We keep getting asked by university marine labs and small coastal survey groups for an underwater glider that listens: a quiet one that tows a hydrophone array and phones home by satellite. I'd like to build 20 a year, at a build cost of about €20,000 each without the nose instruments. It has to work to 200 m in sea water and make at least 0.2 m/s through the water for three days. It must hold glide angles up to 40°, and cope with water that is 5 kg/m³ lighter or heavier than the water we trimmed it for. Two people carry it, so keep it under 45 kg, 1.8 m long without the array, and 0.9 m across the wings.

The array needs at least five evenly spaced hydrophones, no more than 0.5 m apart and spanning 2 m or more. Somebody will haul the glider in by it, so allow a 200 N pull in line. Somebody will also lean on a wing tip: 100 N, up or down. The nose takes our usual 15 V instruments (a 23 mm hydrophone 210 mm long, a 28 mm conductivity and temperature probe, an echo sounder), with room for up to 4 kg of the customer's own, 1.6 kg in water. At the surface the antenna tip should stand 0.3 m clear of calm water. If the power dies at full depth, it must still come back up.

These labs have hand tools and a bench, not a workshop. Batteries must travel as ordinary freight and need no charger, and students must be able to switch the glider on and fetch the data without opening the hull. We have a normal mixed machine shop with fabrication and assembly, and suppliers for castings, mouldings, composites, printing, sheet work, springs, rubber and circuit boards.

# The design

**What 200 m and changing water ask for**

At 200 m the sea presses with 1,025 × 9.81 × 200 = 2.0 MPa. A glider of about 38 kg displaces about 37 litres, so a density change of 5 kg/m³ shifts its balance by 0.185 kg. The buoyancy engine must cover that and still leave a force to glide on.

I choose 0.905 litre of oil, neutral at half stroke. That gives 0.46 kg each way, and 0.28 kg (2.7 N) in the worst water. On a 30° glide 1.4 N of this works against drag. At 0.2 m/s that allows a drag area of 0.067 m², 1.8 times the hull's frontal area, so force is not the limit.

**Moving oil instead of a piston against the sea**

The simplest engine is a piston that pushes sea water out directly. With a 120 mm bore it needs 2.0 MPa × 11,310 mm² = 23 kN from a screw. A 60 mm bore still needs 5.7 kN, over a 320 mm stroke.

A small pump that moves oil from an inner reservoir to an outer rubber bladder avoids this. At 0.1 mL per turn it needs 2.0 MPa × 100 mm³ / 2π = 0.03 N m before friction, and 0.06 N m at the relief valve's 35 bar. The motor gives 0.1 N m. A stroke takes 9,050 turns, about three minutes at the motor's no-load speed.

The hull is drawn down to 0.7 bar, so a gear pump with a 1.5 bar bypass feeds the main pump at 2.2 bar absolute. At the surface a valve opens and the hull vacuum draws the oil back: 0.03 MPa on the piston is 339 N at first, against at most 57 N of spring. The bladder holds 0.91 litre and the reservoir 0.995, so a weeping valve cannot press the piston onto its lid.

**A hull that must not buckle**

The hull is a 6061 tube, 209.55 mm across with a 4.76 mm wall. Buckling decides the wall. Over the 708 mm between the end rings, the formula for a perfect short tube gives 4.4 MPa. A 3.18 mm wall would give 1.6 MPa and fail before 200 m. Out-of-roundness takes its share, and I count on about 315 m until a pressure test confirms it.

Titanium would resist corrosion better, but the €20,000 aim rules it out. Anodising and zinc anodes protect the aluminium.

The turned caps have 16 mm floors: 1.24 × 2.0 × (83/16)² = 67 MPa, perhaps double at the connector ports. Each cap has two O-rings, and jacking threads to lift it off them.

**Steering with the battery**

A rudder needs a moving seal through the hull. Swinging the battery needs none: the glider rolls, and its wings turn it. Sliding the same battery sets the pitch.

Forty alkaline D cells give 15 V and 60 Ah, travel as ordinary freight and need no charger. They form a U round a central sleeve.

- **Pitch:** about 8 kg slides ±50 mm on a fixed stainless shaft. On a 40° glide it pulls with some 50 N. Half the stepper's 0.4 N m, through a Tr10x2 screw at 30% efficiency, gives 190 N. The screw locks itself, so holding costs no power.
- **Roll:** the cells' centre lies 27 mm below the axis. At 60° they need 5.9 × 9.81 × 0.027 × sin 60° = 1.4 N m. Half of 0.18 N m through a 50:1 worm at 40% gives 1.8 N m. The 4.5° lead angle holds the load, and the two 6805 bearings are lightly loaded.

**Wings, fins and skin**

Each wing is 6 mm phenolic laminate, routed from sheet. Outside the collar the pair has 0.057 m². At 0.4 m/s it carries the worst-water load at a lift coefficient of 0.5. A 100 N push at the tip gives 35 MPa at the screw line.

The wings sit in a two-part collar clamped over rubber bands, so the pressure hull needs no holes for them. Equal fins above and below steady the heading without rolling the glider. By estimate they only modestly outweigh the hull's own turning moment.

Glass-fibre fairings would need moulds and lay-up. At 20 a year I print them, and the collar and fins, in PA12. They flood, so they carry no pressure.

**The array and its pull**

Six hydrophone nodes stand 445 mm apart in oil-filled hose. An aramid loop takes the pull and the signal cable lies slack. Two 6 mm stainless pins through an acetal cross let the array swing ±40° both ways. Two bent 316 straps carry the joint past the bladder.

At 200 N each strap takes 100 N, offset 66 mm from its bolts. That bends the section through the bolt holes to 83 MPa, the highest stress in this path. The pins see 36 MPa, and the PVC array head about 3 MPa under its rope pin.

**Coming home without power**

A 1 kg steel weight hangs on a 0.6 mm stainless wire. When the main supply fails, a separate cell dissolves the wire in sea water. Shedding 0.87 kg in water beats the worst case of 0.65 kg heavy. The delay and burn take about three minutes, in which the glider sinks to an estimated 240 m.

**Machined metal and bought parts**

Rings, caps, reservoir, piston and shafts are turned. The valve block and motor brackets are milled, because their bores must line up. Frame plates and battery covers are laser-cut, then bored in one set-up. Straps, hanger and tray are laser-cut and bent, which sets their bend radii. The bladder and the array's bend relief are moulded rubber; they need the only moulds. Motors, pumps, valves, bearings, connectors, modem and instruments are bought.

**Cables**

Two flexible loops follow the sliding battery and its carriage. Fixed wires run along two rails at the top of the hull. An upright tray carries the power boards on one side and the signal boards on the other.

**Assembly and service**

The order is rear cap with buoyancy engine, frame, moving battery, hull tube, front cap, nose, tail and array. The tail fairing slides on over the array's head and first node, before the other nodes are joined. The glider is trimmed in a tank at half stroke.

Hatches reach an outside shorting plug, which is the main switch, and a data port. For a battery change both fairings and both hull joints come open; then two posts come off and the pack drops out. That is slow, but it needs only hand tools, and a hand pump to draw the hull down again.

**Check against the brief**

- 200 m: to be pressure-tested; buckling is estimated at 315 m.
- 0.2 m/s: to be tested.
- Density ±5 kg/m³: met, with 0.28 kg left each way.
- Three days: to be tested. A nominal 900 Wh allows an average of 12.5 W at most; the nose instruments take 3.5 W. That leaves 9 W for drives, array and electronics, whose average draw is still to be added up.
- 40° glide: to be tested. The centre of mass lies an estimated 6 mm below the centre of buoyancy. In a dive the battery moves it about 9 mm forward, and emptying the tail bladder takes back an estimated 4 mm. That leaves about 40° with nothing to spare, so careful trimming is essential. Before release the centres must be worked out from weighed parts; if they show no margin, the battery needs more than 50 mm of travel.
- Mass under 45 kg: met, 38.5 kg plus about 1 kg of array oil, and under 44 kg with the full payload. That last figure is an estimate close to the limit, so a weighing must confirm it.
- Length and span: met, 1.55 m and 0.78 m.
- Array: met, six hydrophones 445 mm apart over 2.2 m.
- 200 N pull in line: met for the tow joint and array head, 83 MPa at most against a yield of about 205 MPa for 316, and 3 MPa against about 50 MPa for PVC. A hand on the hose also loads the nodes' bond to the aramid loop; that is to be tested.
- 100 N on a wing tip: met for the wing, with 35 MPa, or some 70 MPa at the screw holes' edges, against about 100 MPa for the laminate. The collar holds by friction on rubber and may turn on the hull first; to be tested.
- Payload: met for weight, as removing the five trim plates frees 1.6 kg in water. The payload must sit as low as they do, about 45 mm below the axis, or the glider loses stability; its fit and fixing are to be tested. A set place for its (4 − 1.6) / 1.025 = 2.3 litres and a bracket aren't in the model yet and must be laid out first.
- Nose instruments: met, with 23.2 mm and 28.2 mm seats for the two probes, screws for the echo sounder and a 15 V connector for each.
- Antenna: met, 0.33 m when the glider lies level with its hull awash.
- Return without power: to be tested.
- Freight and charging: met for the alkaline pack. The release's small 3 V cell needs no charger either, but its freight class is still to be checked.
- Switching on and data with the hull shut: met.
- €20,000: not costed; a parts list with suppliers' prices and our own shop hours must settle it. Aluminium, printed skins, sheet parts and alkaline cells serve it.

design.py (build123d, millimetres) builds the pieces and their assembly, and ends with product, the parts list, where each made piece names the folder of its shop programs. Its other words: bodies: what moves as one, the first standing still; joins: how the copies of a body hold; joints: a tree, each at 0 in the pose drawn; holds_by: the pair that keeps a setting, or hand, or load; stops: copies that meet at the end of a range; couples: gears, screws, belts and cables; springs: their two ends; cables: drawn only; order: each copy with the way it comes from, and how far; show: about six seconds of the product at work; stands: false if it is held, hung or bolted down; comes_out: pulls right out; yearly: how many are made in a year; spec: the ratings, loads, sizes and flows of such a product; drives: what moves each axis; tools: tool points with their payload; balances: it walks, flies, swims or balances; unit: two parts of one bought reducer or screw; harnesses: wires and cables with their ends, holds and runs, cut to length. Part 1 of 4:

FILE: design.py
"""Buoyancy-driven underwater glider with a towed hydrophone array. y runs aft from the nose; pairs are (x, z) from the hull's axis."""
from collections import namedtuple
from itertools import accumulate
from math import acos, asin, cos, degrees, pi, radians, sin, sqrt, tan

from build123d import *


def polar(radius, angle, centre=(0, 0)):
    return (centre[0] + radius * cos(radians(angle)), centre[1] + radius * sin(radians(angle)))


def circle_of(radius, count, first=0):
    return [polar(radius, first + 360 * k / count) for k in range(count)]


def both_sides(*spots):
    return [(side * x, z) for x, z in spots for side in (1, -1)]


def corners(wide, high, centre=(0, 0)):
    return [(centre[0] + i * wide / 2, centre[1] + j * high / 2) for i in (1, -1) for j in (1, -1)]


def symmetric(half):
    return half + [(-x, z) for x, z in reversed(half)]


# Holes: the mouth, the way in, the finished or core size, and the depth at full size.
Bore = namedtuple("Bore", "at along d depth through tap pitch thread reamed", defaults=(0, 0, 0, False))
COARSE = {2.5: 0.45, 3: 0.5, 4: 0.7, 5: 0.8, 6: 1, 8: 1.25}
CLEAR = {2: 2.2, 3: 3.4, 4: 4.5, 5: 5.5, 6: 6.6}
UP, DOWN = (0, 0, 1), (0, 0, -1)
LEAD_IN = 0.5
DRILL_POINT = 0.3


def drilled(spots, z, d, depth, along=DOWN, through=True):
    return [Bore((*spot, z), along, d, depth, through) for spot in spots]


def reamed(spots, z, d, depth, along=DOWN, through=True):
    return [Bore((*spot, z), along, d, depth, through, reamed=True) for spot in spots]


def tapped(spots, z, size, thread, along=DOWN, through=False, pitch=None):
    pitch = pitch or COARSE[size]
    return [Bore((*spot, z), along, round(size - pitch, 1), thread + (0 if through else 3 * pitch), through, size, pitch, thread) for spot in spots]


# Pressure hull, rated for 200 m
HULL_D, HULL_FORE, HULL_AFT = 209.55, 450, 1250
HULL_R = HULL_D / 2
HULL_WALL = 4.76
RING_FLANGE, RING_LENGTH, SEAL_BORE, BOND_LINE = 17, 46, 180, 0.2  # bore 180 H8
TUBE_LENGTH = HULL_AFT - HULL_FORE - 2 * RING_FLANGE
TUBE_SEAT_R, TUBE_SEAT, RING_GROOVE_Z, BOND_SCREW_Z, BOND_SCREW = 100.5, 30, 31, 38, 8  # seats 201 H9
TUBE_LEAD, TUBE_LEAD_SLOPE, TUBE_LEAD_BLEND = 3, tan(radians(20)), 2  # ISO 3601-2 lead-in, wider at its mouth than the unsqueezed O-ring
TUBE_END = [(TUBE_SEAT_R + TUBE_LEAD * TUBE_LEAD_SLOPE, 0), (TUBE_SEAT_R, TUBE_LEAD), (TUBE_SEAT_R, TUBE_SEAT), (HULL_R - HULL_WALL, TUBE_SEAT)]
TUBE_OUTSIDE, TUBE_INSIDE = [(HULL_R, 0), (HULL_R, TUBE_LENGTH)], TUBE_END + [(r, TUBE_LENGTH - z) for r, z in reversed(TUBE_END)]
RING_R, SEAL_R = TUBE_SEAT_R - BOND_LINE / 2, SEAL_BORE / 2
RING_OUTSIDE = [(HULL_R - LEAD_IN, 0), (HULL_R, LEAD_IN), (HULL_R, RING_FLANGE), (RING_R, RING_FLANGE), (RING_R, RING_LENGTH - 2), (RING_R - 1, RING_LENGTH)]
RING_INSIDE = [(SEAL_R + 1.1, 0), (SEAL_R, 4), (SEAL_R, RING_LENGTH - 5), (SEAL_R + 5, RING_LENGTH)]
CAP_BOLT_R, DOWEL_D, DOWEL_GRIP = 96, 4, 0.02
CAP_BOLTS, CAP_DOWEL = circle_of(CAP_BOLT_R, 6), [polar(CAP_BOLT_R, 15)]
RING_TAPS, RING_DOWEL = tapped(CAP_BOLTS, 0, 5, 10.5, UP), reamed(CAP_DOWEL, 0, DOWEL_D - DOWEL_GRIP, 8, UP, through=False)
# A set screw on the dry side of the seal bears on the tube's bare seat; through it and the cap screws, whose seats are bare too, the anodes protect the tube.
BOND_TAP = tapped([(0, RING_R)], BOND_SCREW_Z, 4, RING_R - SEAL_R + 0.1, (0, -1, 0), True)
VACUUM_Y, VACUUM_FACE_D, VACUUM_FACE_R = 990, 19.05, HULL_R - 0.6
VENT_STUD, VENT_NUT_SEAT = 10, HULL_WALL - 0.15
VACUUM_PORT = tapped([(0, VACUUM_FACE_R)], VACUUM_Y - HULL_FORE - RING_FLANGE, 10, HULL_WALL, (0, -1, 0), True, 1)

# End caps: z points out of the hull from the shoulder
SPIGOT_R, SPIGOT_LENGTH = 89.95, 27  # 180 f7
CORD, GROOVE_WIDE, GROOVE_DEEP = 3.53, 4.8, 2.75  # ISO 3601 gland
CAP_GROOVES = (-18, -9)
FLANGE_R, FLANGE, CAP_R, CAP_BORE_R, CAP_FLOOR = 101, 16, 88, 83, 16
FRONT_CAP, FRONT_BARREL, FRONT_FACE_R, REAR_CAP, REAR_CLOCK = 130, 92, 68, 28, 30
CAP_SPIGOT = [(SPIGOT_R - 0.8, -SPIGOT_LENGTH), (SPIGOT_R, 3 - SPIGOT_LENGTH), (SPIGOT_R, 0), (FLANGE_R, 0)]
CAP_FLANGE = [(FLANGE_R, FLANGE - 1), (FLANGE_R - 1, FLANGE), (CAP_R + 1, FLANGE), (CAP_R, FLANGE + 1, 1)]
CAP_MOUTH = [(CAP_BORE_R + 1, -SPIGOT_LENGTH), (CAP_BORE_R, 1 - SPIGOT_LENGTH)]
FRONT_CAP_OUTSIDE = CAP_SPIGOT + CAP_FLANGE + [(CAP_R, FRONT_BARREL), (FRONT_FACE_R, FRONT_CAP)]
FRONT_CAP_INSIDE = CAP_MOUTH + [(CAP_BORE_R, FRONT_BARREL - 2), (FRONT_FACE_R + 2, FRONT_CAP - CAP_FLOOR), (0, FRONT_CAP - CAP_FLOOR)]
REAR_CAP_OUTSIDE = CAP_SPIGOT + CAP_FLANGE + [(CAP_R, REAR_CAP - 1), (CAP_R - 1, REAR_CAP)]
REAR_CAP_INSIDE = CAP_MOUTH + [(CAP_BORE_R, REAR_CAP - CAP_FLOOR), (0, REAR_CAP - CAP_FLOOR)]
FRONT_FACE_Y, REAR_FACE_Y = HULL_FORE - FRONT_CAP, HULL_AFT + REAR_CAP
PORT_THREAD, PORT_PITCH, SPOT_D, SPOT_DEEP, PORT_STUD = 11.11, 1.27, 25, 0.5, 23  # 7/16-20 UNF bulkhead port
SENSOR_PORTS = {name: polar(30, angle) for name, angle in (("hydrophone", 90), ("ctd", 0), ("depth", 180), ("altimeter", 270))}
FRONT_PORTS = SENSOR_PORTS | {"service": polar(54, 290)}  # RS-232 console and USB 2.0 download with the hull shut
REAR_PORTS = {name: polar(70, angle) for name, angle in (("array", 30), ("release", 220), ("antenna", 90), ("switch", 320))}
FOUR_PIN_PORTS = ("hydrophone", "ctd", "altimeter", "array")
FAIRING_SCREW_Z = FLANGE / 2
STAND_POSTS = circle_of(56, 4, 45)
TIE_RODS = both_sides((50, 55), (72, -24))
OIL_PORT, OIL_PORT_D, OIL_PORT_DEEP, OIL_WAY = (-16, 8), 12, 9, 6
FILTER_D, FILTER = 19, 2
COMPASS, COMPASS_AT, COMPASS_BOLT, GETTER, GETTER_AT = (32, 18, 6), (0, 54), 12, (20, 36, 8), (-54, 0)
BLADDER_BOLTS = circle_of(52.5, 8, 22.5)
STRAP_BOLT, HANGER_BOLT, ANODE = (78.5, 10), (12, -77), polar(73, 150)
STRAP_BOLTS, HANGER_BOLTS = corners(2 * STRAP_BOLT[0], 2 * STRAP_BOLT[1]), both_sides(HANGER_BOLT)


def from_aft(spots):
    return [(-x, z) for x, z in spots]


def flange_holes(clock):
    return drilled(circle_of(CAP_BOLT_R, 6, clock), 0, CLEAR[5], FLANGE, UP) + drilled([polar(CAP_BOLT_R, clock - 15)], 0, DOWEL_D + 0.2, 7, UP, False)


def jacking_taps(clock):
    """Three M5 x 35 screws in these push the cap off its seals."""
    return tapped(circle_of(CAP_BOLT_R, 3, clock + 15), 0, 5, FLANGE, UP, True)


def fairing_taps(clock):
    return [tapped([polar(FLANGE_R, a)], FAIRING_SCREW_Z, 5, 10.5, (*polar(-1, a), 0))[0] for a in range(clock + 30, clock + 390, 60)]


def port_taps(spots, face):
    return tapped(spots, face - SPOT_DEEP, PORT_THREAD, CAP_FLOOR - SPOT_DEEP, through=True, pitch=PORT_PITCH)


FRONT_CAP_PORTS, STAND_TAPS = port_taps(FRONT_PORTS.values(), FRONT_CAP), tapped(STAND_POSTS, FRONT_CAP, 5, 10)
FRONT_ANODE_TAP = tapped([(0, 0)], FRONT_CAP, 5, 10.5)
COMPASS_TAPS = tapped(both_sides((COMPASS_BOLT, COMPASS_AT[1])), FRONT_CAP - CAP_FLOOR, 3, 7, UP)
REAR_CAP_PORTS = port_taps(from_aft(REAR_PORTS.values()), REAR_CAP)
BLADDER_TAPS, CORE_TAP = tapped(BLADDER_BOLTS, REAR_CAP, 4, 10), tapped([(0, 0)], REAR_CAP, 5, 9)
STRAP_TAPS, HANGER_TAPS, ANODE_TAP = (tapped(from_aft(spots), REAR_CAP, 5, 10.5) for spots in (STRAP_BOLTS, HANGER_BOLTS, [ANODE]))
POST_TAPS = tapped(from_aft(TIE_RODS), REAR_CAP - CAP_FLOOR, 5, 10, UP)
CAP_OIL_WAY = drilled(from_aft([OIL_PORT]), REAR_CAP - FILTER, OIL_WAY, CAP_FLOOR - FILTER - OIL_PORT_DEEP)

GUARD, TAIL_END, NOSE_SEAM = 22, 1495, 235
NOSE_SKIN = [(GUARD, 62), (60, 81), (110, 97), (170, 106), (250, 108), (350, 107.5), (HULL_FORE, 106)]
TAIL_SKIN = [(TAIL_END, 52), (1445, 77), (1380, 95), (1310, 103), (HULL_AFT, 105)]
PRINT_PLAY, NOSE_VENTS, VENT_D = 0.35, (270, 405), 4
SKIN, RIM_R, RIM_LENGTH, SCREW_SEAT_R = 3, FLANGE_R + PRINT_PLAY, 15, 104
NOSE_FLANGE, GUARD_SPIGOT_R, GUARD_SPIGOT = 9, 33, 6
GUARD_R, GUARD_FACE_R, GUARD_HOLE_R, GUARD_SINK_D, GUARD_SINK = 60, 46, 15, 8, 10
GUARD_BOLTS = circle_of(40, 4, 45)
GUARD_OUTSIDE = [(GUARD_SPIGOT_R - 1, -GUARD_SPIGOT), (GUARD_SPIGOT_R, 1 - GUARD_SPIGOT), (GUARD_SPIGOT_R, 0), (GUARD_R, 0), (GUARD_R, 2), (GUARD_FACE_R, GUARD, -30)]
GUARD_INSIDE = [(GUARD_HOLE_R, -GUARD_SPIGOT), (GUARD_HOLE_R, GUARD - 3), (GUARD_HOLE_R + 3, GUARD)]
GUARD_HOLES = drilled(GUARD_BOLTS, GUARD - GUARD_SINK, CLEAR[4], GUARD - GUARD_SINK)
NOSE_DRAINS, TAIL_DRAINS, DRAIN_D = (195, 400), (1438, 1462), 12
WEIGHT_WINDOW_Y, WEIGHT_WINDOW = 1352, (90, 136)
SOUNDER_WINDOW_Y, SOUNDER_WINDOW_D, SWITCH_HATCH_Y, SWITCH_HATCH = 92, 54, 1325, (44, 80)
SERVICE_HATCH_Y, SERVICE_HATCH = 272, (56, 100)

# Wings, collar and what stands on the hull
SPAN, WING_ROOT_X, WING, WING_EDGE_R, WING_TIP_R = 780, 108.5, 6, 2, 12
WING_Y, ROOT_CHORD, TIP_CHORD, WING_BOLT_X, WING_BOLT_PITCH = 1147, 150, 72, 118, 45
WING_KEY = 8  # the middle screw stands off centre, so that a wing fits one way only
WING_HOLES = drilled([(WING_BOLT_X, y) for y in (-WING_BOLT_PITCH, WING_KEY, WING_BOLT_PITCH)], WING / 2, CLEAR[5], WING)
COLLAR_Y, COLLAR_LENGTH, COLLAR_R, COLLAR_SLIT, LUG_X, LUG_TOP, LUG_SEAT = 1140, 180, 110, 1, 126, 22, 10
BAND, BAND_WIDE, BAND_SQUEEZED, BANDS, COLLAR_PLAY = 4, 8, 3, (-60, 60), 1  # soft rubber that takes up the tolerances of tube and collar
# The mast holds the antenna's tip 0.33 m above the sea
ANTENNA_Y, ANTENNA_RISE, RAKE, ANTENNA_LENGTH, ANTENNA_D, ANTENNA_WALL = 1055, 20, 78, 310, 9, 1.5
SOCKET_LENGTH, SOCKET_ROOT_D, SOCKET_TIP_D = 180, 20, 12
# The blade behind the mast and its twin under the collar outweigh the hull's own turning moment, and do not roll it
PAD_R, FIN_HIGH, FIN_END, FIN_ROOT, FIN_TIP, FIN_EDGE = 112, 190, 168, 12, 6, 2
AXIS_HEIGHT = PAD_R + FIN_HIGH
FOOT_WIDE, FOOT_LENGTH, FOOT, FOOT_MIDDLE, FOOT_INSERT, FOOT_BOLT_X, FOOT_BOLT_PITCH = 40, 160, 5, 90, 6, 16, 50
FOOT_BOLTS = both_sides(*[(FOOT_BOLT_X, FOOT_MIDDLE + (k - 1.5) * FOOT_BOLT_PITCH) for k in range(4)])
FERRULE_D, FERRULE = 16, 12
COAX_D, COAX_RISE, COAX_WAY, COAX_SLOT = 3, 1.7, 4, 6  # the lead lies potted in a groove under the foot
POD_Y, POD_WIDE, POD_LENGTH, POD_HIGH, POD_EYE_Y, POD_EYE_D, POD_EYE = 920, 26, 72, 9, -24, 12, 1.5
TAG_D, TAG_LENGTH = 7, 22

# Sensor stand in the nose
STAND_Y, STAND, STAND_D = 160, 20, 140
HYDROPHONE_D, HYDROPHONE_LENGTH, HYDROPHONE_Y = 23, 210, 213
CTD, CTD_D, CTD_LENGTH, CTD_Y, CTD_DUCT_D = (32, 0), 28, 165, 167, 24  # its cell lies in the mouth of a duct through the guard, in the oncoming water
ALTIMETER, ALTIMETER_TILT, ALTIMETER_BOLTS = (0, -42), 26, both_sides((20, 0))
TRIM_BOLTS, TRIM_PLATE, TRIM_PLATES, TRIM_R = both_sides((54, -12)), 6.35, 5, 90
STAND_HOLES = drilled(STAND_POSTS, STAND, CLEAR[5], STAND)
TRIM_HOLES = drilled(TRIM_BOLTS, STAND, CLEAR[5], STAND)
ALTIMETER_HOLES = drilled([(x, ALTIMETER[1]) for x, _ in ALTIMETER_BOLTS], STAND, CLEAR[4], STAND)
STAND_SEATS = [((0, 0), HYDROPHONE_D + 0.2), (CTD, CTD_D + 0.2), (ALTIMETER, 28)]
STAND_GRIP, STAND_SETS = 16, [(HYDROPHONE_D / 2, 90), (CTD[0] + CTD_D / 2, 0)]
STAND_SET_TAPS = [tapped([polar(r + STAND_GRIP, a)], STAND / 2, 5, STAND_GRIP + 1, (*polar(-1, a), 0), True)[0] for r, a in STAND_SETS]
STAND_KEY_WAY = [drilled([polar(STAND_D / 2, a)], STAND / 2, 6, STAND_D / 2 - r - STAND_GRIP, (*polar(-1, a), 0), False)[0] for r, a in STAND_SETS]

# Moving mass: its stations at mid travel
PITCH_TRAVEL, BUFFER, BUFFER_D, ROLL_RANGE, ROLL_STOP = 50, 12, 25, 60, 62
PLATE, FRAME_R, FRONT_PLATE_Y = 6.35, 88, 490
B6805, B688, B686, B6800 = (25, 37, 7, 28.8), (8, 16, 5, 10.6), (6, 13, 5, 8.2), (10, 19, 5, 12.9)  # bore, outside, width, inner ring
SEAT_GRIP = 0.01  # N7
NUT_ZONE, COVER, COVER_SEAT, COVER_BORE, BEARING_FLOAT, PACK_LENGTH, GEAR_GAP, CARRIAGE = 9, 9.53, 5, 33, 0.8, 250, 40, 9.53
SLEEVE_Y = FRONT_PLATE_Y + BUFFER + PITCH_TRAVEL
PACK_Y = SLEEVE_Y + NUT_ZONE + B6805[2] + BEARING_FLOAT + COVER - COVER_SEAT
WHEEL_Y = PACK_Y + PACK_LENGTH + COVER
CARRIAGE_Y = WHEEL_Y + GEAR_GAP + CARRIAGE
SLEEVE_LENGTH = CARRIAGE_Y + NUT_ZONE - SLEEVE_Y
FRAME_GAP = SLEEVE_LENGTH + 2 * (BUFFER + PITCH_TRAVEL)
REAR_PLATE_Y = FRONT_PLATE_Y + FRAME_GAP + PLATE

# Frame
SHAFT_D, SHAFT_PILOT, ROD_D, ROD_PILOT, PILOT_LENGTH, PILOT_PLAY = 15.875, 12, 9.525, 6.5, 6, 0.03
SLIDE_RODS, RAILS, RAIL_D, LEAD_SCREW = both_sides((22, 76)), both_sides((49, 67.5)), 6.35, (0, 60)
POST_AF, CAP_POST = 11.112, 45
NOTCH_ANGLES, NOTCH_R, NOTCH_WIDE = (63, 117), 72, 12
GLIDE_HEAD, GLIDE_STEM, PLATE_GLIDE_ANGLES, BLOCK_GLIDE_ANGLES = (6, 1.8), (3, 5), (35, 145, 235, 305), (56, 124, 235, 305)  # only these nylon heads touch the seal bores
FORE_LIMIT, AFT_LIMIT, LIMIT_LENGTH, LIMIT_PROUD, PITCH_WIRE = (0, -17.5), (17.5, 0), 30, 11, (36, 30)
WIRE_SENSOR, WIRE_SENSOR_BOLTS = (24, 30, 15.5), 22
RECORDER, RECORDER_AT, RECORDER_RISE, BOARD = (104, 64), (0, 24), 15, 1.6
BALLAST_BOLTS, BALLAST_PLATE, BALLAST_PLATES = both_sides((40, -42)), 3.42, 2  # neutral in sea water at half stroke, and level with the battery 7 mm forward
TIE_REACH, TIE_RISE = 8, 7.5
# Leak probes lie where water gathers: in the front cap and behind the front ring in a dive, in the bilge when level, in the rear cap in a climb
LEAK_PROBE, FRONT_PROBE, REAR_PROBE, BILGE_PROBE_Y, BILGE_NOTCH = (24, 8, 4), (0, -64), (0, -77), 522, 270
FRONT_NOTCHES = (*NOTCH_ANGLES, BILGE_NOTCH)
FRONT_TIE, REAR_TIE, CARRIAGE_TIE, COVER_TIE = (-56, 20), (-52, -10), (38, -10), (36, 8)
TRAY_BOLTS = [(-13, 20), (-13, -40), (-13, -62)]
FRONT_WINDOWS, REAR_WINDOWS = [((66, 22), 28), ((0, 36), 30)], [((-56, 26), 26), ((42, -42), 44), ((-42, -50), 30)]


def sensor_taps(spot, z, thick):
    return tapped([(spot[0], spot[1] + side * WIRE_SENSOR_BOLTS / 2) for side in (1, -1)], z, 3, thick, through=True)


def glide_holes(angles, z):
    return [drilled([polar(FRAME_R, a)], z, GLIDE_STEM[0], GLIDE_STEM[1] + 1, (*polar(-1, a), 0), False)[0] for a in angles]


def board_bolts(size, inset=4, centre=(0, 0)):
    return corners(size[0] - 2 * inset, size[1] - 8, centre)


SHAFT_SEAT, ROD_SEATS, RAIL_HOLES = reamed([(0, 0)], PLATE, SHAFT_PILOT, PLATE), reamed(SLIDE_RODS, PLATE, ROD_PILOT, PLATE), drilled(RAILS, PLATE, CLEAR[3], PLATE)
PLATE_GLIDES = glide_holes(PLATE_GLIDE_ANGLES, PLATE / 2)
RECORDER_TAPS = tapped(board_bolts(RECORDER, centre=RECORDER_AT), PLATE, 3, PLATE, through=True)
BALLAST_TAPS = tapped(BALLAST_BOLTS, PLATE, 5, PLATE, through=True)
FRONT_PLATE_HOLES = (SHAFT_SEAT + ROD_SEATS + RAIL_HOLES + RECORDER_TAPS + BALLAST_TAPS + tapped([FORE_LIMIT], PLATE, 8, PLATE, through=True, pitch=1)
                     + tapped([FRONT_TIE], PLATE, 3, PLATE, through=True))
NEMA17, NEMA17_BOLTS, NEMA17_LENGTH, NEMA14, NEMA14_BOLTS, NEMA14_LENGTH, NEMA_PILOT, NEMA_PILOT_HIGH = 42, 31, 40, 35, 26, 34, 22, 2  # NEMA 17 and NEMA 14 faces
MOTOR_SHAFT, MOTOR_FLAT = 5, 2
PITCH_MOTOR_HOLES = drilled([polar(NEMA17_BOLTS / sqrt(2), a, LEAD_SCREW) for a in range(0, 360, 90)], PLATE, CLEAR[3], PLATE)
TIE_HOLES, TRAY_HOLES = drilled(TIE_RODS, PLATE, CLEAR[5], PLATE), drilled(TRAY_BOLTS, PLATE, CLEAR[4], PLATE)
THRUST_SHOULDER_D = 13
REAR_PLATE_HOLES = (SHAFT_SEAT + ROD_SEATS + RAIL_HOLES + PITCH_MOTOR_HOLES + TIE_HOLES + TRAY_HOLES + drilled([LEAD_SCREW], PLATE, THRUST_SHOULDER_D, PLATE)
                    + tapped([AFT_LIMIT], PLATE, 8, PLATE, through=True, pitch=1) + drilled([PITCH_WIRE], PLATE, 7, PLATE) + sensor_taps(PITCH_WIRE, PLATE, PLATE)
                    + tapped([REAR_TIE], PLATE, 3, PLATE, through=True))

# Pitch drive
PITCH_MOUNT, THRUST_WEB, PITCH_SHAFT, SCREW_D, SCREW_LEAD, SCREW_LENGTH = 49.5, 2, 18, 10, 2, 150
COUPLING_D, COUPLING, COUPLING_SCREW, PITCH_COUPLING_Z, KEY_WINDOW_D = 16, 20, 5.5, 31, 16
PITCH_MOUNT_HOLES = drilled(corners(NEMA17_BOLTS, NEMA17_BOLTS), PITCH_MOUNT, CLEAR[3], PITCH_MOUNT)
PITCH_WINDOW = drilled([(0, NEMA17 / 2)], PITCH_COUPLING_Z, KEY_WINDOW_D, 14, (0, -1, 0))
NUT_D, NUT_LENGTH, NUT_FLANGE, NUT_BOLT = 16, 15, 4, 11.5

# Sleeve and carriage
SLEEVE_D, SLEEVE_BORE, SLEEVE_BUSH, ROD_BUSH = 28.575, 19.05, (SHAFT_D + 0.15, 20, 20), (ROD_D + 0.25, 13, CARRIAGE)  # bushes: bore, outside, length
BUSH_PLAY, ROD_BUSH_GRIP, SLEEVE_PITCH = 0.04, 0.04, 1.5  # the sleeve's bushes are bonded, which leaves its bearing seats true
SLEEVE_SHOULDERS = (NUT_ZONE + B6805[2], WHEEL_Y - COVER_SEAT - SLEEVE_Y)
SPACER_LENGTH = GEAR_GAP + COVER_SEAT - B6805[2]
STOP_R, STOP_D, STOP_LENGTH, STOP_PROUD = 45, 5, 32, 23
STOP_PINS = both_sides(polar(STOP_R, 90 - ROLL_STOP - degrees(2 * asin(STOP_D / 2 / STOP_R))))
CARRIAGE_OUTLINE = symmetric([(34, -68), (52, -30), (52, 27), (31.5, 46), (31.5, 85.5)])
CARRIAGE_WINDOWS = [((-32, -14), 22), ((0, -36), 22)]
BRACKET_BOLTS, BRACKET_DOWELS, ENCODER_BOLTS, ENCODER_HEAD = both_sides((17, -61)), both_sides((8, -61)), both_sides((7, 30)), 5
NUT_TAPS = tapped([(side * NUT_BOLT, LEAD_SCREW[1]) for side in (1, -1)], CARRIAGE, 3, CARRIAGE, through=True)
BRACKET_TAPS, ENCODER_TAPS = tapped(BRACKET_BOLTS, CARRIAGE, 4, CARRIAGE, through=True), tapped(ENCODER_BOLTS, CARRIAGE, 3, CARRIAGE, through=True)
CARRIAGE_HOLES = (reamed(SLIDE_RODS, CARRIAGE, ROD_BUSH[1], CARRIAGE) + reamed([LEAD_SCREW], CARRIAGE, NUT_D, CARRIAGE) + reamed(STOP_PINS, CARRIAGE, STOP_D - DOWEL_GRIP, CARRIAGE)
                  + reamed(BRACKET_DOWELS, CARRIAGE, DOWEL_D - DOWEL_GRIP, CARRIAGE) + NUT_TAPS + BRACKET_TAPS + ENCODER_TAPS + tapped([PITCH_WIRE, CARRIAGE_TIE], CARRIAGE, 3, CARRIAGE, through=True))

# Battery: four layers of ten D cells in a U round the sleeve, and a fuse stick with the socket; it drops out when the two lower posts are off
CELL_PITCH, COVER_R, COVER_WINDOW_D = 34, 51.5, 20
LOW_CELLS = [polar(2 * CELL_PITCH, a) for a in (210, 270, 330)]
OUTER_CELLS = LOW_CELLS + [polar(sqrt(3) * CELL_PITCH, a) for a in (240, 300)]
TOP_CELLS, INNER_CELLS, PACK_SLOT = both_sides((32, 17)), [polar(CELL_PITCH, a) for a in (210, 270, 330)], 30
PACK_SOCKET, FUSE_STICK_D, BATTERY_POSTS, BATTERY_POST_D = (-50, -4), 14, both_sides((23, 37.2), (21.8, -71.8)), 9.525
WHEEL_BOLTS = circle_of(23.5, 4, 45)
COVER_POST_HOLES = drilled(BATTERY_POSTS, COVER, CLEAR[5], COVER)
COVER_HOLES = (tapped(WHEEL_BOLTS, COVER, 4, COVER, through=True) + reamed([(0, STOP_R)], COVER, STOP_D - DOWEL_GRIP, COVER) + tapped([COVER_TIE], COVER, 3, COVER, through=True))

# Roll drive: a self-locking single-start worm, 50 to 1
MODULE, TEETH, PRESSURE_ANGLE, BACKLASH, WORM_PITCH_D, WORM_LENGTH, WORM_ROOT_GAP = 1.25, 50, 20, 0.2, 16, 22, 0.9
LEAD_ANGLE = degrees(asin(MODULE / WORM_PITCH_D))
WORM_LEAD = pi * MODULE / cos(radians(LEAD_ANGLE))
WHEEL_R = TEETH * WORM_LEAD / (2 * pi)
WORM_Z, WORM_TIP_R, WORM_ROOT_R = -WHEEL_R - WORM_PITCH_D / 2, WORM_PITCH_D / 2 + MODULE, WORM_PITCH_D / 2 - 1.25 * MODULE
WHEEL_FACE, WHEEL_HUB_R, WHEEL_BOSS_R, WHEEL_LENGTH, ENCODER_RING = 10, 28, 19, 34, 2
TOOTH_PLANE = GEAR_GAP - NEMA14 / 2
TEETH_FROM, TEETH_TO = TOOTH_PLANE - WHEEL_FACE / 2, TOOTH_PLANE + WHEEL_FACE / 2
WHEEL_INSIDE = [(B6805[1] / 2 + 0.3, 0), (B6805[1] / 2, 0.3), (B6805[1] / 2, B6805[2] - COVER_SEAT), (COVER_BORE / 2, B6805[2] - COVER_SEAT), (COVER_BORE / 2, WHEEL_LENGTH)]
WHEEL_HOLES = drilled(WHEEL_BOLTS, TEETH_TO, CLEAR[4], TEETH_TO)
BRACKET_LEFT, BRACKET_RIGHT, BRACKET_WALL, BRACKET_BOTTOM, BRACKET_BAR, BRACKET_LOW_TOP = -26, 33, 8, -66, 10, -30
WORM_FAR, WORM_NEAR, WORM_SET_Z, WORM_COLLAR_R = BRACKET_LEFT + BRACKET_WALL, BRACKET_RIGHT - NEMA_PILOT_HIGH - B6800[2], 19, 6.25
WORM_PLAY = 0.2  # end play between its bearings; the set screw is tightened with the worm against the end bearing
WORM_FRONT = [(WORM_TIP_R, WORM_LENGTH / 2 - 2), (WORM_COLLAR_R, WORM_LENGTH / 2), (WORM_COLLAR_R, WORM_NEAR - WORM_PLAY), (B6800[0] / 2, WORM_NEAR - WORM_PLAY),
              (B6800[0] / 2, WORM_NEAR + B6800[2] - LEAD_IN), (B6800[0] / 2 - LEAD_IN, WORM_NEAR + B6800[2])]
WORM_BACK = [(B686[0] / 2 - LEAD_IN, WORM_FAR - B686[2]), (B686[0] / 2, WORM_FAR - B686[2] + LEAD_IN), (B686[0] / 2, WORM_FAR), (4, WORM_FAR), (4, -WORM_LENGTH / 2),
             (WORM_COLLAR_R, -WORM_LENGTH / 2), (WORM_TIP_R, 2 - WORM_LENGTH / 2)]
WORM_SOCKET = reamed([(0, 0)], WORM_NEAR + B6800[2], MOTOR_SHAFT, 20, through=False)
WORM_SET_TAP = tapped([(0, WORM_COLLAR_R)], WORM_SET_Z, 3, WORM_COLLAR_R - 1.5, (0, -1, 0), True)
BRACKET_HOLES, BRACKET_DOWEL_HOLES = drilled(BRACKET_BOLTS, 0, CLEAR[4], NEMA14, UP), reamed(BRACKET_DOWELS, 0, DOWEL_D + 0.02, 8, UP, False)
ROLL_MOTOR_BOLTS = corners(NEMA14_BOLTS, NEMA14_BOLTS, (WORM_Z, NEMA14 / 2))
ROLL_MOTOR_HOLES = [drilled([(BRACKET_RIGHT, y)], z, CLEAR[3], BRACKET_WALL, (-1, 0, 0))[0] for y, z in ROLL_MOTOR_BOLTS]
SCREW_WAYS, SCREW_WAY_D, SCREW_WAY = [(BRACKET_LEFT, y, z) for y, z in ROLL_MOTOR_BOLTS if y < WORM_Z], 6.5, BRACKET_RIGHT - BRACKET_WALL - BRACKET_LEFT
ROLL_SHAFT, BRACKET_LEADS = 20, (0.8, 0.3)

# Buoyancy engine: 120 bore x 88 stroke takes 0.995 litre
BLOCK, BLOCK_TOP, BLOCK_SIDE, BLOCK_PLUG_SIDE, BLOCK_POCKET = 30, 82, 60, -64, 8
BLOCK_Y = REAR_FACE_Y - CAP_FLOOR - CAP_POST
TIE_ROD_LENGTH = BLOCK_Y - BLOCK - REAR_PLATE_Y
TANK, TANK_BORE, TANK_D, STROKE, PISTON, PISTON_GAP = (0, -22), 120, 126, 88, 30, 0.5
TANK_LENGTH, TANK_Y = STROKE + PISTON + 2 * PISTON_GAP, BLOCK_Y - BLOCK + BLOCK_POCKET
TANK_R, PISTON_R, SKIRT_R, PISTON_CROWN = TANK_D / 2 - 0.04, TANK_BORE / 2 - 0.1, 47, 5
PISTON_SEAL_Z, PISTON_SEAL_DEEP, GUIDE_Z, GUIDE_WIDE, GUIDE_DEEP = 7, 4.3, 22.5, 9.7, 1.45
# A magnet round the piston works two switches through the reservoir's wall, 2 mm before each end of the oil's stroke
MAGNET_Z, MAGNET_WIDE, MAGNET, MAGNET_GROOVE = 14, 4, 3, (4.2, 3.4)
MAGNET_R = PISTON_R - MAGNET_GROOVE[1] + BOND_LINE / 4
OIL_STROKE, SWITCH_EARLY, PISTON_SWITCH, SWITCH_SPOT, SWITCH_ANGLES = 80, 2, (5, 6, 22), 6, (15, 28)
SLIPPER, SLIPPER_WIDE = 1.25, 4.6  # PTFE runs on the bore, and the O-ring under it is squeezed 11%
SMALL_CORD, SMALL_GROOVE_WIDE, SMALL_GROOVE_DEEP, SMALL_GROOVE_Z = 1.5, 2, 1.12, 3.5
TANK_OUTSIDE = [(TANK_R - LEAD_IN, 0), (TANK_R, 1), (TANK_R, TANK_LENGTH - LEAD_IN), (TANK_R - LEAD_IN, TANK_LENGTH)]
TANK_INSIDE = [(TANK_BORE / 2, 0), (TANK_BORE / 2, TANK_LENGTH - 3), (TANK_BORE / 2 + 1, TANK_LENGTH)]
SPRING_D, SPRING_WIRE, SPRING_COILS, SPRING_FREE, SPRING_SEAT_D, SPRING_SEAT = 34, 2, 7, 128, 35, 2  # shot-peened for 85 to 620 MPa at each dive
SPRING_FITTED = TANK_LENGTH - PISTON_GAP - PISTON_CROWN + SPRING_SEAT
PISTON_OUTSIDE = [(PISTON_R - 1, 0), (PISTON_R, 2), (PISTON_R, PISTON - LEAD_IN), (PISTON_R - LEAD_IN, PISTON)]
PISTON_INSIDE = [(0, PISTON_CROWN), (SPRING_SEAT_D / 2, PISTON_CROWN), (SPRING_SEAT_D / 2, PISTON_CROWN + SPRING_SEAT), (SKIRT_R, PISTON_CROWN + SPRING_SEAT), (SKIRT_R, PISTON)]
SKIRT_MIDDLE = 52.5
OIL_WIRE = polar(SKIRT_MIDDLE, 0, TANK)
ANCHOR_SINK_D, ANCHOR_SINK = 8.5, 3.5
PISTON_TAP = tapped([(SKIRT_MIDDLE, 0)], PISTON - ANCHOR_SINK, 3, 7)
TANK_RODS, TANK_ROD_LENGTH, TANK_ROD_IN, LID_RECESS = both_sides(polar(69, 50, TANK), polar(69, -28, TANK)), 135, 13, 1.5
LID_Y = TANK_Y - TANK_LENGTH + LID_RECESS
LID_ROD_HOLES, LID_SENSOR_TAPS = drilled(TANK_RODS, 0, CLEAR[4], PLATE, UP), sensor_taps(OIL_WIRE, PLATE, PLATE - LID_RECESS)
LID_HOLES = LID_SENSOR_TAPS + drilled([OIL_WIRE], PLATE, 7, PLATE - LID_RECESS)
LID_VENTS = [(polar(41, a, TANK), 26) for a in (100, 150, 200, 250, 300)]
PUMP, PUMP_SIZE, PUMP_LENGTH, PUMP_BOLTS, PUMP_SHAFT, PUMP_PORT_X = (0, 62), (48, 36), 34, (38, 24), 15, 8
BELL, BELL_BORE, BELL_FLOOR, PUMP_COUPLING_Z = 38, 26, 4, 16
PUMP_MOTOR_D, PUMP_MOTOR_LENGTH, PUMP_MOTOR_PILOT, PUMP_MOTOR_SHAFT, PUMP_MOTOR_BOLTS = 35, 64, 12, 21, circle_of(9.7, 4, 45)
BELL_HOLES, BELL_MOTOR_HOLES = drilled(corners(*PUMP_BOLTS), BELL, CLEAR[4], BELL), drilled(PUMP_MOTOR_BOLTS, BELL, CLEAR[3], BELL_FLOOR)
BELL_PILOT = reamed([(0, 0)], BELL - BELL_FLOOR, PUMP_MOTOR_PILOT, BELL_FLOOR, UP)
BELL_WINDOW = drilled([(0, PUMP_SIZE[1] / 2)], PUMP_COUPLING_Z, KEY_WINDOW_D, 9, (0, -1, 0))
GALLERY_D, GALLERY_Z, G18, G18_PITCH, PLUG_LENGTH = 7, 14, 9.73, 0.907, 8  # Rp1/8 for taper plugs DIN 906
RETURN_VALVE, RELIEF_VALVE, CHECK_SEAT, CHECK_LENGTH = (-37, OIL_PORT[1]), (-PUMP_PORT_X, 33), (-PUMP_PORT_X, 14), 12
# A gear pump on the block's aft face draws the oil, well under the reservoir's crown where gas gathers, and feeds the main pump at 2.2 bar absolute
CHARGE_PUMP, CHARGE_BODY, CHARGE_MOTOR, CHARGE_BOLTS, FEED_D = (2 * PUMP_PORT_X, 10), (36, 26, 14), (20, 24), (28, 18), 8
SUCTION, FEED = CHARGE_PORTS = [(CHARGE_PUMP[0] + side * PUMP_PORT_X, CHARGE_PUMP[1]) for side in (1, -1)]
# Cartridge cavity M12x1: one ring in a recess under the valve's flange, and one on its nose, which enters an 8 H7 bore over a 30 degree lead-in
CAVITY_THREAD, CAVITY_DEEP, CAVITY_NOSE, CAVITY_RECESS_D, CAVITY_LEAD_R, NOSE_SEAL_Z = 12, 16, 8, 16, 4.9, 19.8
CAVITIES, CAVITY_LEAD = [RETURN_VALVE, RELIEF_VALVE], CAVITY_LEAD_R / tan(radians(30))
GALLERY_MOUTHS = tapped(both_sides((PUMP_PORT_X, BLOCK_TOP)), GALLERY_Z, G18, 9, (0, -1, 0), pitch=G18_PITCH) + tapped([(BLOCK_PLUG_SIDE, OIL_PORT[1])], GALLERY_Z, G18, 9, (1, 0, 0), pitch=G18_PITCH)
GALLERIES = (drilled([(FEED[0], BLOCK_TOP)], GALLERY_Z, FEED_D, BLOCK_TOP - FEED[1] + 3, (0, -1, 0), False)  # charge pump to pump
             + reamed([(CHECK_SEAT[0], BLOCK_TOP)], GALLERY_Z, GALLERY_D - SEAT_GRIP, BLOCK_TOP - CHECK_SEAT[1], (0, -1, 0), False)  # pump to relief and check valves
             + drilled([(BLOCK_PLUG_SIDE, OIL_PORT[1])], GALLERY_Z, GALLERY_D, CHECK_SEAT[0] - BLOCK_PLUG_SIDE + 3, (1, 0, 0), False)  # check valve to bladder and return valve
             + drilled([CHECK_SEAT], GALLERY_Z, 4, CHECK_SEAT[1] - OIL_PORT[1], (0, -1, 0)))
BLOCK_GLIDES = glide_holes(BLOCK_GLIDE_ANGLES, GALLERY_Z)
PUMP_PORTS = both_sides((PUMP_PORT_X, PUMP[1]))
PUMP_TAPS, TANK_TAPS = tapped(corners(*PUMP_BOLTS, PUMP), BLOCK, 4, 10), tapped(TANK_RODS, BLOCK, 4, 14.5)
BLOCK_FORE_HOLES = (PUMP_TAPS + TANK_TAPS + drilled(TIE_RODS, BLOCK, CLEAR[5], BLOCK) + drilled(PUMP_PORTS, BLOCK, 4, BLOCK - GALLERY_Z, through=False)
                    + drilled([SUCTION], BLOCK - BLOCK_POCKET - FILTER, CLEAR[5], BLOCK - BLOCK_POCKET - FILTER))
BLOCK_AFT_HOLES = ([hole._replace(depth=CAVITY_DEEP) for hole in tapped(CAVITIES, 0, CAVITY_THREAD, 9.5, UP, pitch=1)]
                   + reamed(CAVITIES, CAVITY_DEEP, CAVITY_NOSE, BLOCK - BLOCK_POCKET - CAVITY_DEEP, UP)
                   + drilled([OIL_PORT], OIL_PORT_DEEP, OIL_WAY, GALLERY_Z - OIL_PORT_DEEP, UP, False)
                   + drilled([FEED], 0, CLEAR[5], GALLERY_Z, UP, False) + tapped(corners(*CHARGE_BOLTS, CHARGE_PUMP), 0, 3, 7, UP))
BLOCK_HOLLOW, BLOCK_HOLLOW_D, BLOCK_HOLLOW_DEEP = (0, -42), 76, 18
TRANSFER_END, TRANSFER_R, TRANSFER_COLLAR_R = 8, OIL_PORT_D / 2 - 0.04, 7
TRANSFER_LENGTH = CAP_POST + 2 * TRANSFER_END - 0.2
TRANSFER_GROOVES = (SMALL_GROOVE_Z, TRANSFER_LENGTH - SMALL_GROOVE_Z)
BLADDER_R, BLADDER_WALL, BLADDER_BARREL, BLADDER_TAPER, BLADDER_FLANGE_R, BLADDER_FLANGE = 47.5, 2.5, 150, 1.4, 57, 3
# The bladder folds onto a three-finned core. It holds 0.91 litre, less than the reservoir takes, so the sea can never press the piston onto the lid.
CORE_PLAY, CORE_FOOT, CORE_CONE, CORE_FIN, CORE_WAY_D, CORE_INSERT = 1, 4, 20, 6, 3, (6, 10)
CLAMP_R, CLAMP_HIGH, CLAMP_GAP = 59.5, 8, 2.4
CLAMP_OUTSIDE = [(CLAMP_R, 0), (CLAMP_R, CLAMP_HIGH - LEAD_IN), (CLAMP_R - LEAD_IN, CLAMP_HIGH)]
CLAMP_INSIDE = [(BLADDER_FLANGE_R + 1, 0), (BLADDER_FLANGE_R + 1, CLAMP_GAP), (BLADDER_R + 0.8, CLAMP_GAP), (BLADDER_R + 0.3, CLAMP_GAP + LEAD_IN),
                (BLADDER_R + 0.3, CLAMP_HIGH - 1), (BLADDER_R + 1, CLAMP_HIGH)]
CLAMP_HOLES = drilled(BLADDER_BOLTS, CLAMP_HIGH, CLEAR[4], CLAMP_HIGH - CLAMP_GAP)

# Upright tray with power on one side and signals on the other
TRAY, TRAY_BEND_R, TRAY_LENGTH, TRAY_TOP, TRAY_BOTTOM, TRAY_SETBACK, TRAY_TAB = 1.9, 2, 109, 29, -83, 12, 20
TRAY_TABS, TRAY_MIDDLE, STANDOFF, STANDOFF_D, CLINCH_D = ((-70, -32), (11, TRAY_TOP)), 61, 8, 4.2, 5.4
Card = namedtuple("Card", "size z side inset")
CARDS = {"Control": Card((94, 64), -4, 1, 4), "Radio": Card((94, 44), -60, 1, 4), "Drive": Card((94, 54), 1, -1, 12), "Power": Card((94, 54), -55, -1, 12)}
TRAY_STANDOFFS = [(spot, card.side) for card in CARDS.values() for spot in board_bolts(card.size, card.inset, (TRAY_MIDDLE, card.z))]
MODEM, MODEM_AT, MODEM_RISE, MODEM_SOCKET, MODEM_JACK = (31.5, 29.6, 8.1), (0, -3), 4, (-11, 0), (11, -5)  # Iridium 9603
MODEM_BOLTS = [(-13, -12), (13, 12)]

# Tow point and drop weight
TOW_Y, CROSS_REACH, CROSS_WIDE, CROSS_HIGH, TOW_PLAY, TOW_RANGE = 1512, 28, 20, 14, 0.3, 40
FORK_TIP, FORK_ROOT, TOW_STOP_D, TOW_STOP, PITCH_STOP = -9, 13, 5, 30, 15
YAW_STOP = CROSS_REACH - (TOW_STOP_D / 2 - FORK_TIP) / cos(radians(TOW_RANGE))
PIN_D, PIN_HOLE, PIN_GRIP, PIN_HEAD, CLIP_GROOVE_D, CLIP_GROOVE = 6, 6.3, 30.8, 2, 5, 0.8
STRAP, STRAP_WIDE, STRAP_BEND_R, STRAP_X, STRAP_KNEE = 4.76, 32, 5, 62.5, 176
STRAP_END_X, STRAP_PIN = CROSS_WIDE / 2 + TOW_PLAY + STRAP / 2, TOW_Y - REAR_FACE_Y
STRAP_LINE = [(87, STRAP / 2), (STRAP_X, STRAP / 2), (STRAP_X, STRAP_KNEE), (STRAP_END_X, STRAP_PIN - STRAP_WIDE), (STRAP_END_X, STRAP_PIN + STRAP_WIDE / 2)]
STRAP_HOLES = [Bore((STRAP_BOLT[0], 0, side * STRAP_BOLT[1]), (0, 1, 0), CLEAR[5], STRAP, True) for side in (1, -1)]
CROSS_YAW_HOLES = drilled([(0, CROSS_REACH)], CROSS_HIGH / 2, PIN_HOLE, CROSS_HIGH) + drilled([(0, YAW_STOP)], CROSS_HIGH / 2, TOW_STOP_D, CROSS_HIGH)
CROSS_PITCH_HOLES = drilled([(CROSS_WIDE / 2, 0)], 0, PIN_HOLE, CROSS_WIDE, (-1, 0, 0)) + drilled([(CROSS_WIDE / 2, -PITCH_STOP)], 0, TOW_STOP_D, CROSS_WIDE, (-1, 0, 0))
PIN_OUTSIDE = [(4.5, -PIN_HEAD), (4.5, 0), (PIN_D / 2, 0), (PIN_D / 2, PIN_GRIP + 2.5), (PIN_D / 2 - LEAD_IN, PIN_GRIP + 3)]
HANGER, HANGER_WIDE, HANGER_BEND_R, HANGER_TOP = 3.42, 40, 4, -61
HANGER_LINE = [(-86, HANGER / 2), (HANGER_TOP - HANGER / 2, HANGER / 2), (HANGER_TOP - HANGER / 2, 85)]
WEIGHT, WEIGHT_AT, WEIGHT_SINK_D, WEIGHT_SINK, WEIGHT_WEB, WEIGHT_POCKET_D = (69.85, 86, 22.225), 58, 14, 4, 5, 20
RELEASE, RELEASE_BOLTS = (36, 14, 9), both_sides((14, 0))
# The link wire is bare for 2 mm between the release's potted nose and a nylon stud, whose flat head is keyed in the release's fork.
LINK_D, LINK_BARE, LINK_POTTED, RELEASE_NOSE, RELEASE_FORK, LINK_SLOT = 0.6, 2, 7, (3, 1), (12, 8), (30, 12.5)
LINK_KEY, LINK_STUD_HEAD, LINK_STUD_D, LINK_THREAD = 5, 5.5, 9, (6, 10)
LINK_KEY_PLAY, LINK_HEAD_D = 0.3, 11.5  # the head stays free in fork and seat when the sea has swollen it
# A spring under the stud's nut presses the weight onto a conical seat with 87 N, nine times its weight, so that the link bears a steady pull alone.
# The nut only holds the spring's washer on the stud's shoulder.
SEAT_D, SEAT, SEAT_CONE, SEAT_PLAY, WEIGHT_WASHER = 40, 2, 2.5, 0.03, (18, 6.4, 1.6)
WEIGHT_SPRING_D, WEIGHT_SPRING_WIRE, WEIGHT_SPRING_COILS, WEIGHT_SPRING_FREE, WEIGHT_SPRING_FITTED = 13, 1.8, 3, 16.5, 12.5
WEIGHT_TOP, WEIGHT_POCKET = -HANGER - SEAT, WEIGHT[2] - WEIGHT_SINK - WEIGHT_WEB
LINK_SHOULDER = WEIGHT_TOP - WEIGHT_SINK - WEIGHT_WEB - WEIGHT_SPRING_FITTED
SEAT_OUTSIDE = [(SEAT_D / 2, 0), (SEAT_D / 2, SEAT), (WEIGHT_SINK_D / 2 + SEAT_CONE - SEAT_PLAY, SEAT), (WEIGHT_SINK_D / 2 - SEAT_PLAY, SEAT + SEAT_CONE)]
SEAT_BORE, SEAT_HOLES = drilled([(0, 0)], SEAT + SEAT_CONE, RELEASE_FORK[0] + 0.2, SEAT + SEAT_CONE), drilled(RELEASE_BOLTS, SEAT, CLEAR[3], SEAT)
WEIGHT_HOLES = drilled([(0, 0)], -WEIGHT_SINK, LINK_STUD_D + 1, WEIGHT_WEB) + drilled(RELEASE_BOLTS, 0, 6.5, 4, through=False)

# Towed array
ARRAY_YAW, NODES, HOSE_D, HOSE_LENGTH, HOSE_TURN = 5, 6, 32, 405, 10.3
HEAD_R, HEAD_FACE, HEAD_END, NECK_R, RELIEF_LENGTH, NODE_R, NODE_BAND = 24, 50, 130, 15, 135, 17.5, 40
HEAD_BORE_R, HEAD_FLOOR, HEAD_CABLE_Z, HEAD_CABLE_WAY, HEAD_CABLE_SLANT, TOW_CABLE_D = 12.5, 88, 17.7, 5, 12, 3.6
HEAD_SPIGOT_R, HEAD_SPIGOT, HEAD_GROOVES, HEAD_GROOVE = 18, 28, (HEAD_END + 3.5, HEAD_END + 9.5), (3, 0.8)

# An aramid loop round a pin in the head and one in the tail takes the pull; each node is bonded to it, and a band seals each hose end
ROPE_D, ROPE_R, ROPE_PIN_D, HEAD_PIN, HEAD_PIN_Z, TAIL_PIN, TAIL_PIN_Z, HOSE_BAND, HOSE_BAND_IN = 2, 9.5, 6, 35, HEAD_END + 18, 24, -12.5, (7, 0.6), 2
HOSE_BORE, NODE_SPIGOT, NODE_ROOM_R, NODE_ROOM, NODE_BOARD, NODE_PINS = 26, 20, 7.5, 70, (50, 17), corners(26, 24)
NODE_WIRE_PADS, CAPSULE, CAPSULE_LEAD, CAPSULE_GAP = 20, (6, 14), 9, 0.3
HEAD_OUTSIDE = [(NECK_R - 1, FORK_TIP), (NECK_R, FORK_TIP + 1), (NECK_R, HEAD_FACE), (HEAD_R - 2, HEAD_FACE), (HEAD_R, HEAD_FACE + 18), (HEAD_R, HEAD_END),
                (HEAD_SPIGOT_R, HEAD_END), (HEAD_SPIGOT_R, HEAD_END + HEAD_SPIGOT - 4), (HEAD_SPIGOT_R - 1, HEAD_END + HEAD_SPIGOT)]
HEAD_INSIDE = [(0, HEAD_FLOOR), (HEAD_BORE_R, HEAD_FLOOR), (HEAD_BORE_R, HEAD_END + HEAD_SPIGOT)]
CABLE_WAY = drilled([(0, HEAD_CABLE_Z + tan(radians(HEAD_CABLE_SLANT)))], HEAD_FACE - 1, HEAD_CABLE_WAY, HEAD_FLOOR - HEAD_FACE + 3, (0, *polar(1, 90 + HEAD_CABLE_SLANT)))
HEAD_HOLES = drilled([(0, NECK_R)], 0, PIN_HOLE, 2 * NECK_R, (0, -1, 0)) + CABLE_WAY + drilled([(HEAD_SPIGOT_R, 0)], HEAD_PIN_Z, ROPE_PIN_D - 0.1, 2 * HEAD_SPIGOT_R, (-1, 0, 0))
END_PLUG, END_ROUND, END_WAY = 30, 10, 14
END_OUTSIDE = [(HOSE_BORE / 2 - 1, -NODE_SPIGOT), (HOSE_BORE / 2 + 0.3, 4 - NODE_SPIGOT), (HOSE_BORE / 2 + 0.3, 0), (HOSE_D / 2, 0), (HOSE_D / 2, END_PLUG - END_ROUND),
               (HOSE_D / 2 - END_ROUND, END_PLUG, -END_ROUND)]
FILL_TAP, FILL_WAY = tapped([(0, 0)], END_PLUG, 5, 10), drilled([(0, 0)], -NODE_SPIGOT, END_WAY, NODE_SPIGOT + END_PLUG - 14.5, UP, False)
TAIL_PIN_HOLE = drilled([(HOSE_D / 2, 0)], TAIL_PIN_Z, ROPE_PIN_D - 0.1, HOSE_D, (-1, 0, 0))


# Sketches and cutters that several pieces share
ON_BASE, UNDER_TOP = (Align.CENTER, Align.CENTER, Align.MIN), (Align.CENTER, Align.CENTER, Align.MAX)


def half_section(outside, inside=None):
    """Half of a round piece from two rows of (radius, z) with z rising; a third number is the radius of the arc that ends there."""
    inside = inside or [(0, outside[0][1]), (0, outside[-1][1])]
    ends = [[(0, outside[k][1])] if inside[k][0] == 0 and inside[k][1] != outside[k][1] else [] for k in (-1, 0)]
    loop = outside + ends[0] + inside[::-1] + ends[1]
    with BuildSketch(Plane.XZ) as section:
        with BuildLine():
            for a, b in zip(loop, loop[1:] + loop[:1]):
                RadiusArc(a[:2], b[:2], b[2]) if len(b) == 3 else Line(a[:2], b)
        make_face()
    return section.sketch


def chamfered(radius, length, lead=LEAD_IN):
    """A plain diameter with a lead-in at both ends; a negative lead suits a bore."""
    return [(radius - lead, 0), (radius, abs(lead)), (radius, length - abs(lead)), (radius - lead, length)]


def grooves(radius, places, wide, deep):
    with BuildSketch(Plane.XZ) as section:
        with Locations(*[(radius, z) for z in places]):
            Rectangle(2 * deep, wide)
    return section.sketch


def cutters(holes):
    """What drill, tap and reamer take away."""
    solids = []
    for hole in holes:
        r = hole.d / 2
        side = [(r + 0.3, 0), (r, 0.3)] if hole.reamed else [(r, 0)]
        if hole.tap:
            side = [(hole.tap / 2, 0), (hole.tap / 2, hole.thread)] + ([] if hole.through else [(r, hole.thread)])
        if side[-1][1] < hole.depth:
            side.append((r, hole.depth))
        tip = hole.depth + (0 if hole.through else DRILL_POINT * hole.d)
        section = Face(Wire.make_polygon([(x, 0, z) for x, z in [(0, 0), *side, (0, tip)]]))
        solids.append(Plane(hole.at, z_dir=hole.along) * Solid.revolve(section, 360, Axis.Z))
    return solids


def seat(at, along, d, depth, lead=LEAD_IN):
    """A flat-bottomed round seat with its lead-in."""
    side = [(0, 0), (d / 2 + lead, 0)] + [(d / 2, lead)] * bool(lead) + [(d / 2, depth), (0, depth)]
    return Plane(at, z_dir=along) * Solid.revolve(Face(Wire.make_polygon([(x, 0, z) for x, z in side])), 360, Axis.Z)


def discs(rounds):
    with BuildSketch() as sketch:
        for spot, d in rounds:
            with Locations(spot):
                Circle(d / 2)
    return sketch.sketch


def bent_strip(line, thick, radius):
    with BuildSketch() as edge:
        with BuildLine():
            FilletPolyline(*line, radius=radius + thick / 2)
        trace(line_width=thick)
    return edge.sketch


def fairing_section(skin, lip_r, lip):
    """The wall from the small end with its lip to the rim that sits on the cap's flange, at z = 0."""
    outer = [(r, abs(y - skin[-1][0])) for y, r in skin]
    length = outer[0][1]
    with BuildSketch(Plane.XZ) as section:
        with BuildLine():
            face = Spline(*outer)
            first, last = (lip + 5) / face.length, 1 - 2 * RIM_LENGTH / face.length
            places = [first + (last - first) * k / 24 for k in range(25)]
            inner = [face @ t + (face % t).rotate(Axis.Z, -90) * SKIN for t in places]
            for k in range(0, len(inner) - 1, 2):
                ThreePointArc(*inner[k:k + 3])
            Polyline(outer[0], (lip_r, length), (lip_r, length - lip), inner[0])
            Polyline(outer[-1], (RIM_R + 1, 0), (RIM_R, 1), (RIM_R, RIM_LENGTH), inner[-1])
        make_face()
    return section.sketch


def fairing_screw_cutters(clock):
    spots = [(Vector(hole.at), Vector(hole.along)) for hole in fairing_taps(clock)]
    return [seat(at + way, -way, CLEAR[5], 10, 0) for at, way in spots] + [seat(at - way * (SCREW_SEAT_R - FLANGE_R), -way, 10.5, 6, 0) for at, way in spots]


# Pressure hull
def make_hull_tube():
    with BuildPart() as tube:
        with BuildSketch(Plane.XZ) as wall:
            Polygon(*TUBE_OUTSIDE, *reversed(TUBE_INSIDE), align=None)
            stations = wall.vertices().group_by(Axis.Y)
            fillet(stations[1] + stations[-2], TUBE_LEAD_BLEND)
        revolve(axis=Axis.Z)
        add(seat(VACUUM_PORT[0].at, (0, 1, 0), VACUUM_FACE_D, 2, 0), mode=Mode.SUBTRACT)
        add(cutters(VACUUM_PORT), mode=Mode.SUBTRACT)
    return tube.part


def make_end_ring():
    with BuildPart() as ring:
        revolve(half_section(RING_OUTSIDE, RING_INSIDE), Axis.Z)
        revolve(grooves(RING_R, [RING_GROOVE_Z], GROOVE_WIDE, GROOVE_DEEP), Axis.Z, mode=Mode.SUBTRACT)
        add(cutters(RING_TAPS + RING_DOWEL + BOND_TAP), mode=Mode.SUBTRACT)
    return ring.part


def end_cap(outside, inside, clock, ports):
    with BuildPart() as cap:
        revolve(half_section(outside, inside), Axis.Z)
        revolve(grooves(SPIGOT_R, CAP_GROOVES, GROOVE_WIDE, GROOVE_DEEP), Axis.Z, mode=Mode.SUBTRACT)
        add([seat(port.at, UP, SPOT_D, SPOT_DEEP, 0) for port in ports], mode=Mode.SUBTRACT)
        add(cutters(flange_holes(clock) + jacking_taps(clock) + fairing_taps(clock) + ports), mode=Mode.SUBTRACT)
    return cap.part


def make_front_cap():
    with BuildPart() as cap:
        add(end_cap(FRONT_CAP_OUTSIDE, FRONT_CAP_INSIDE, 0, FRONT_CAP_PORTS))
        add(cutters(STAND_TAPS + FRONT_ANODE_TAP + COMPASS_TAPS), mode=Mode.SUBTRACT)
    return cap.part


def make_rear_cap():
    with BuildPart() as cap:
        add(end_cap(REAR_CAP_OUTSIDE, REAR_CAP_INSIDE, REAR_CLOCK, REAR_CAP_PORTS))
        add(seat((*from_aft([OIL_PORT])[0], REAR_CAP - CAP_FLOOR), UP, OIL_PORT_D, OIL_PORT_DEEP), mode=Mode.SUBTRACT)
        add(seat((*from_aft([OIL_PORT])[0], REAR_CAP), DOWN, FILTER_D - DOWEL_GRIP, FILTER, 0), mode=Mode.SUBTRACT)
        add(cutters(BLADDER_TAPS + CORE_TAP + STRAP_TAPS + HANGER_TAPS + ANODE_TAP + POST_TAPS + CAP_OIL_WAY), mode=Mode.SUBTRACT)
    return cap.part


# Skin
def hatch(z, toward, size):
    with BuildSketch(Plane((0, 0, z), x_dir=UP, z_dir=Vector(*toward))) as opening:
        SlotOverall(*size[::-1])
    return opening.sketch


def make_nose_fairing():
    length = HULL_FORE - GUARD
    with BuildPart() as nose:
        revolve(fairing_section(NOSE_SKIN, GUARD_SPIGOT_R + PRINT_PLAY, NOSE_FLANGE), Axis.Z)
        revolve(grooves(max(r for _, r in NOSE_SKIN), [HULL_FORE - NOSE_SEAM], 1, 0.7), Axis.Z, mode=Mode.SUBTRACT)
        add(fairing_screw_cutters(0), mode=Mode.SUBTRACT)
        add(cutters(drilled(GUARD_BOLTS, length, 5, 2 * NOSE_FLANGE) + drilled([CTD], length, CTD_DUCT_D, 2 * NOSE_FLANGE)), mode=Mode.SUBTRACT)
        with BuildSketch(Plane.XZ):
            add(discs([((0, HULL_FORE - y), DRAIN_D) for y in NOSE_DRAINS] + [((0, HULL_FORE - SOUNDER_WINDOW_Y), SOUNDER_WINDOW_D)]))
        extrude(amount=HULL_D, mode=Mode.SUBTRACT)
        with BuildSketch(Plane.XZ):  # air leaves at the top
            add(discs([((0, HULL_FORE - y), VENT_D) for y in NOSE_VENTS]))
        extrude(amount=-HULL_D, mode=Mode.SUBTRACT)
        extrude(hatch(HULL_FORE - SERVICE_HATCH_Y, FRONT_PORTS["service"], SERVICE_HATCH), HULL_D, mode=Mode.SUBTRACT)  # reach to the service port
    return nose.part
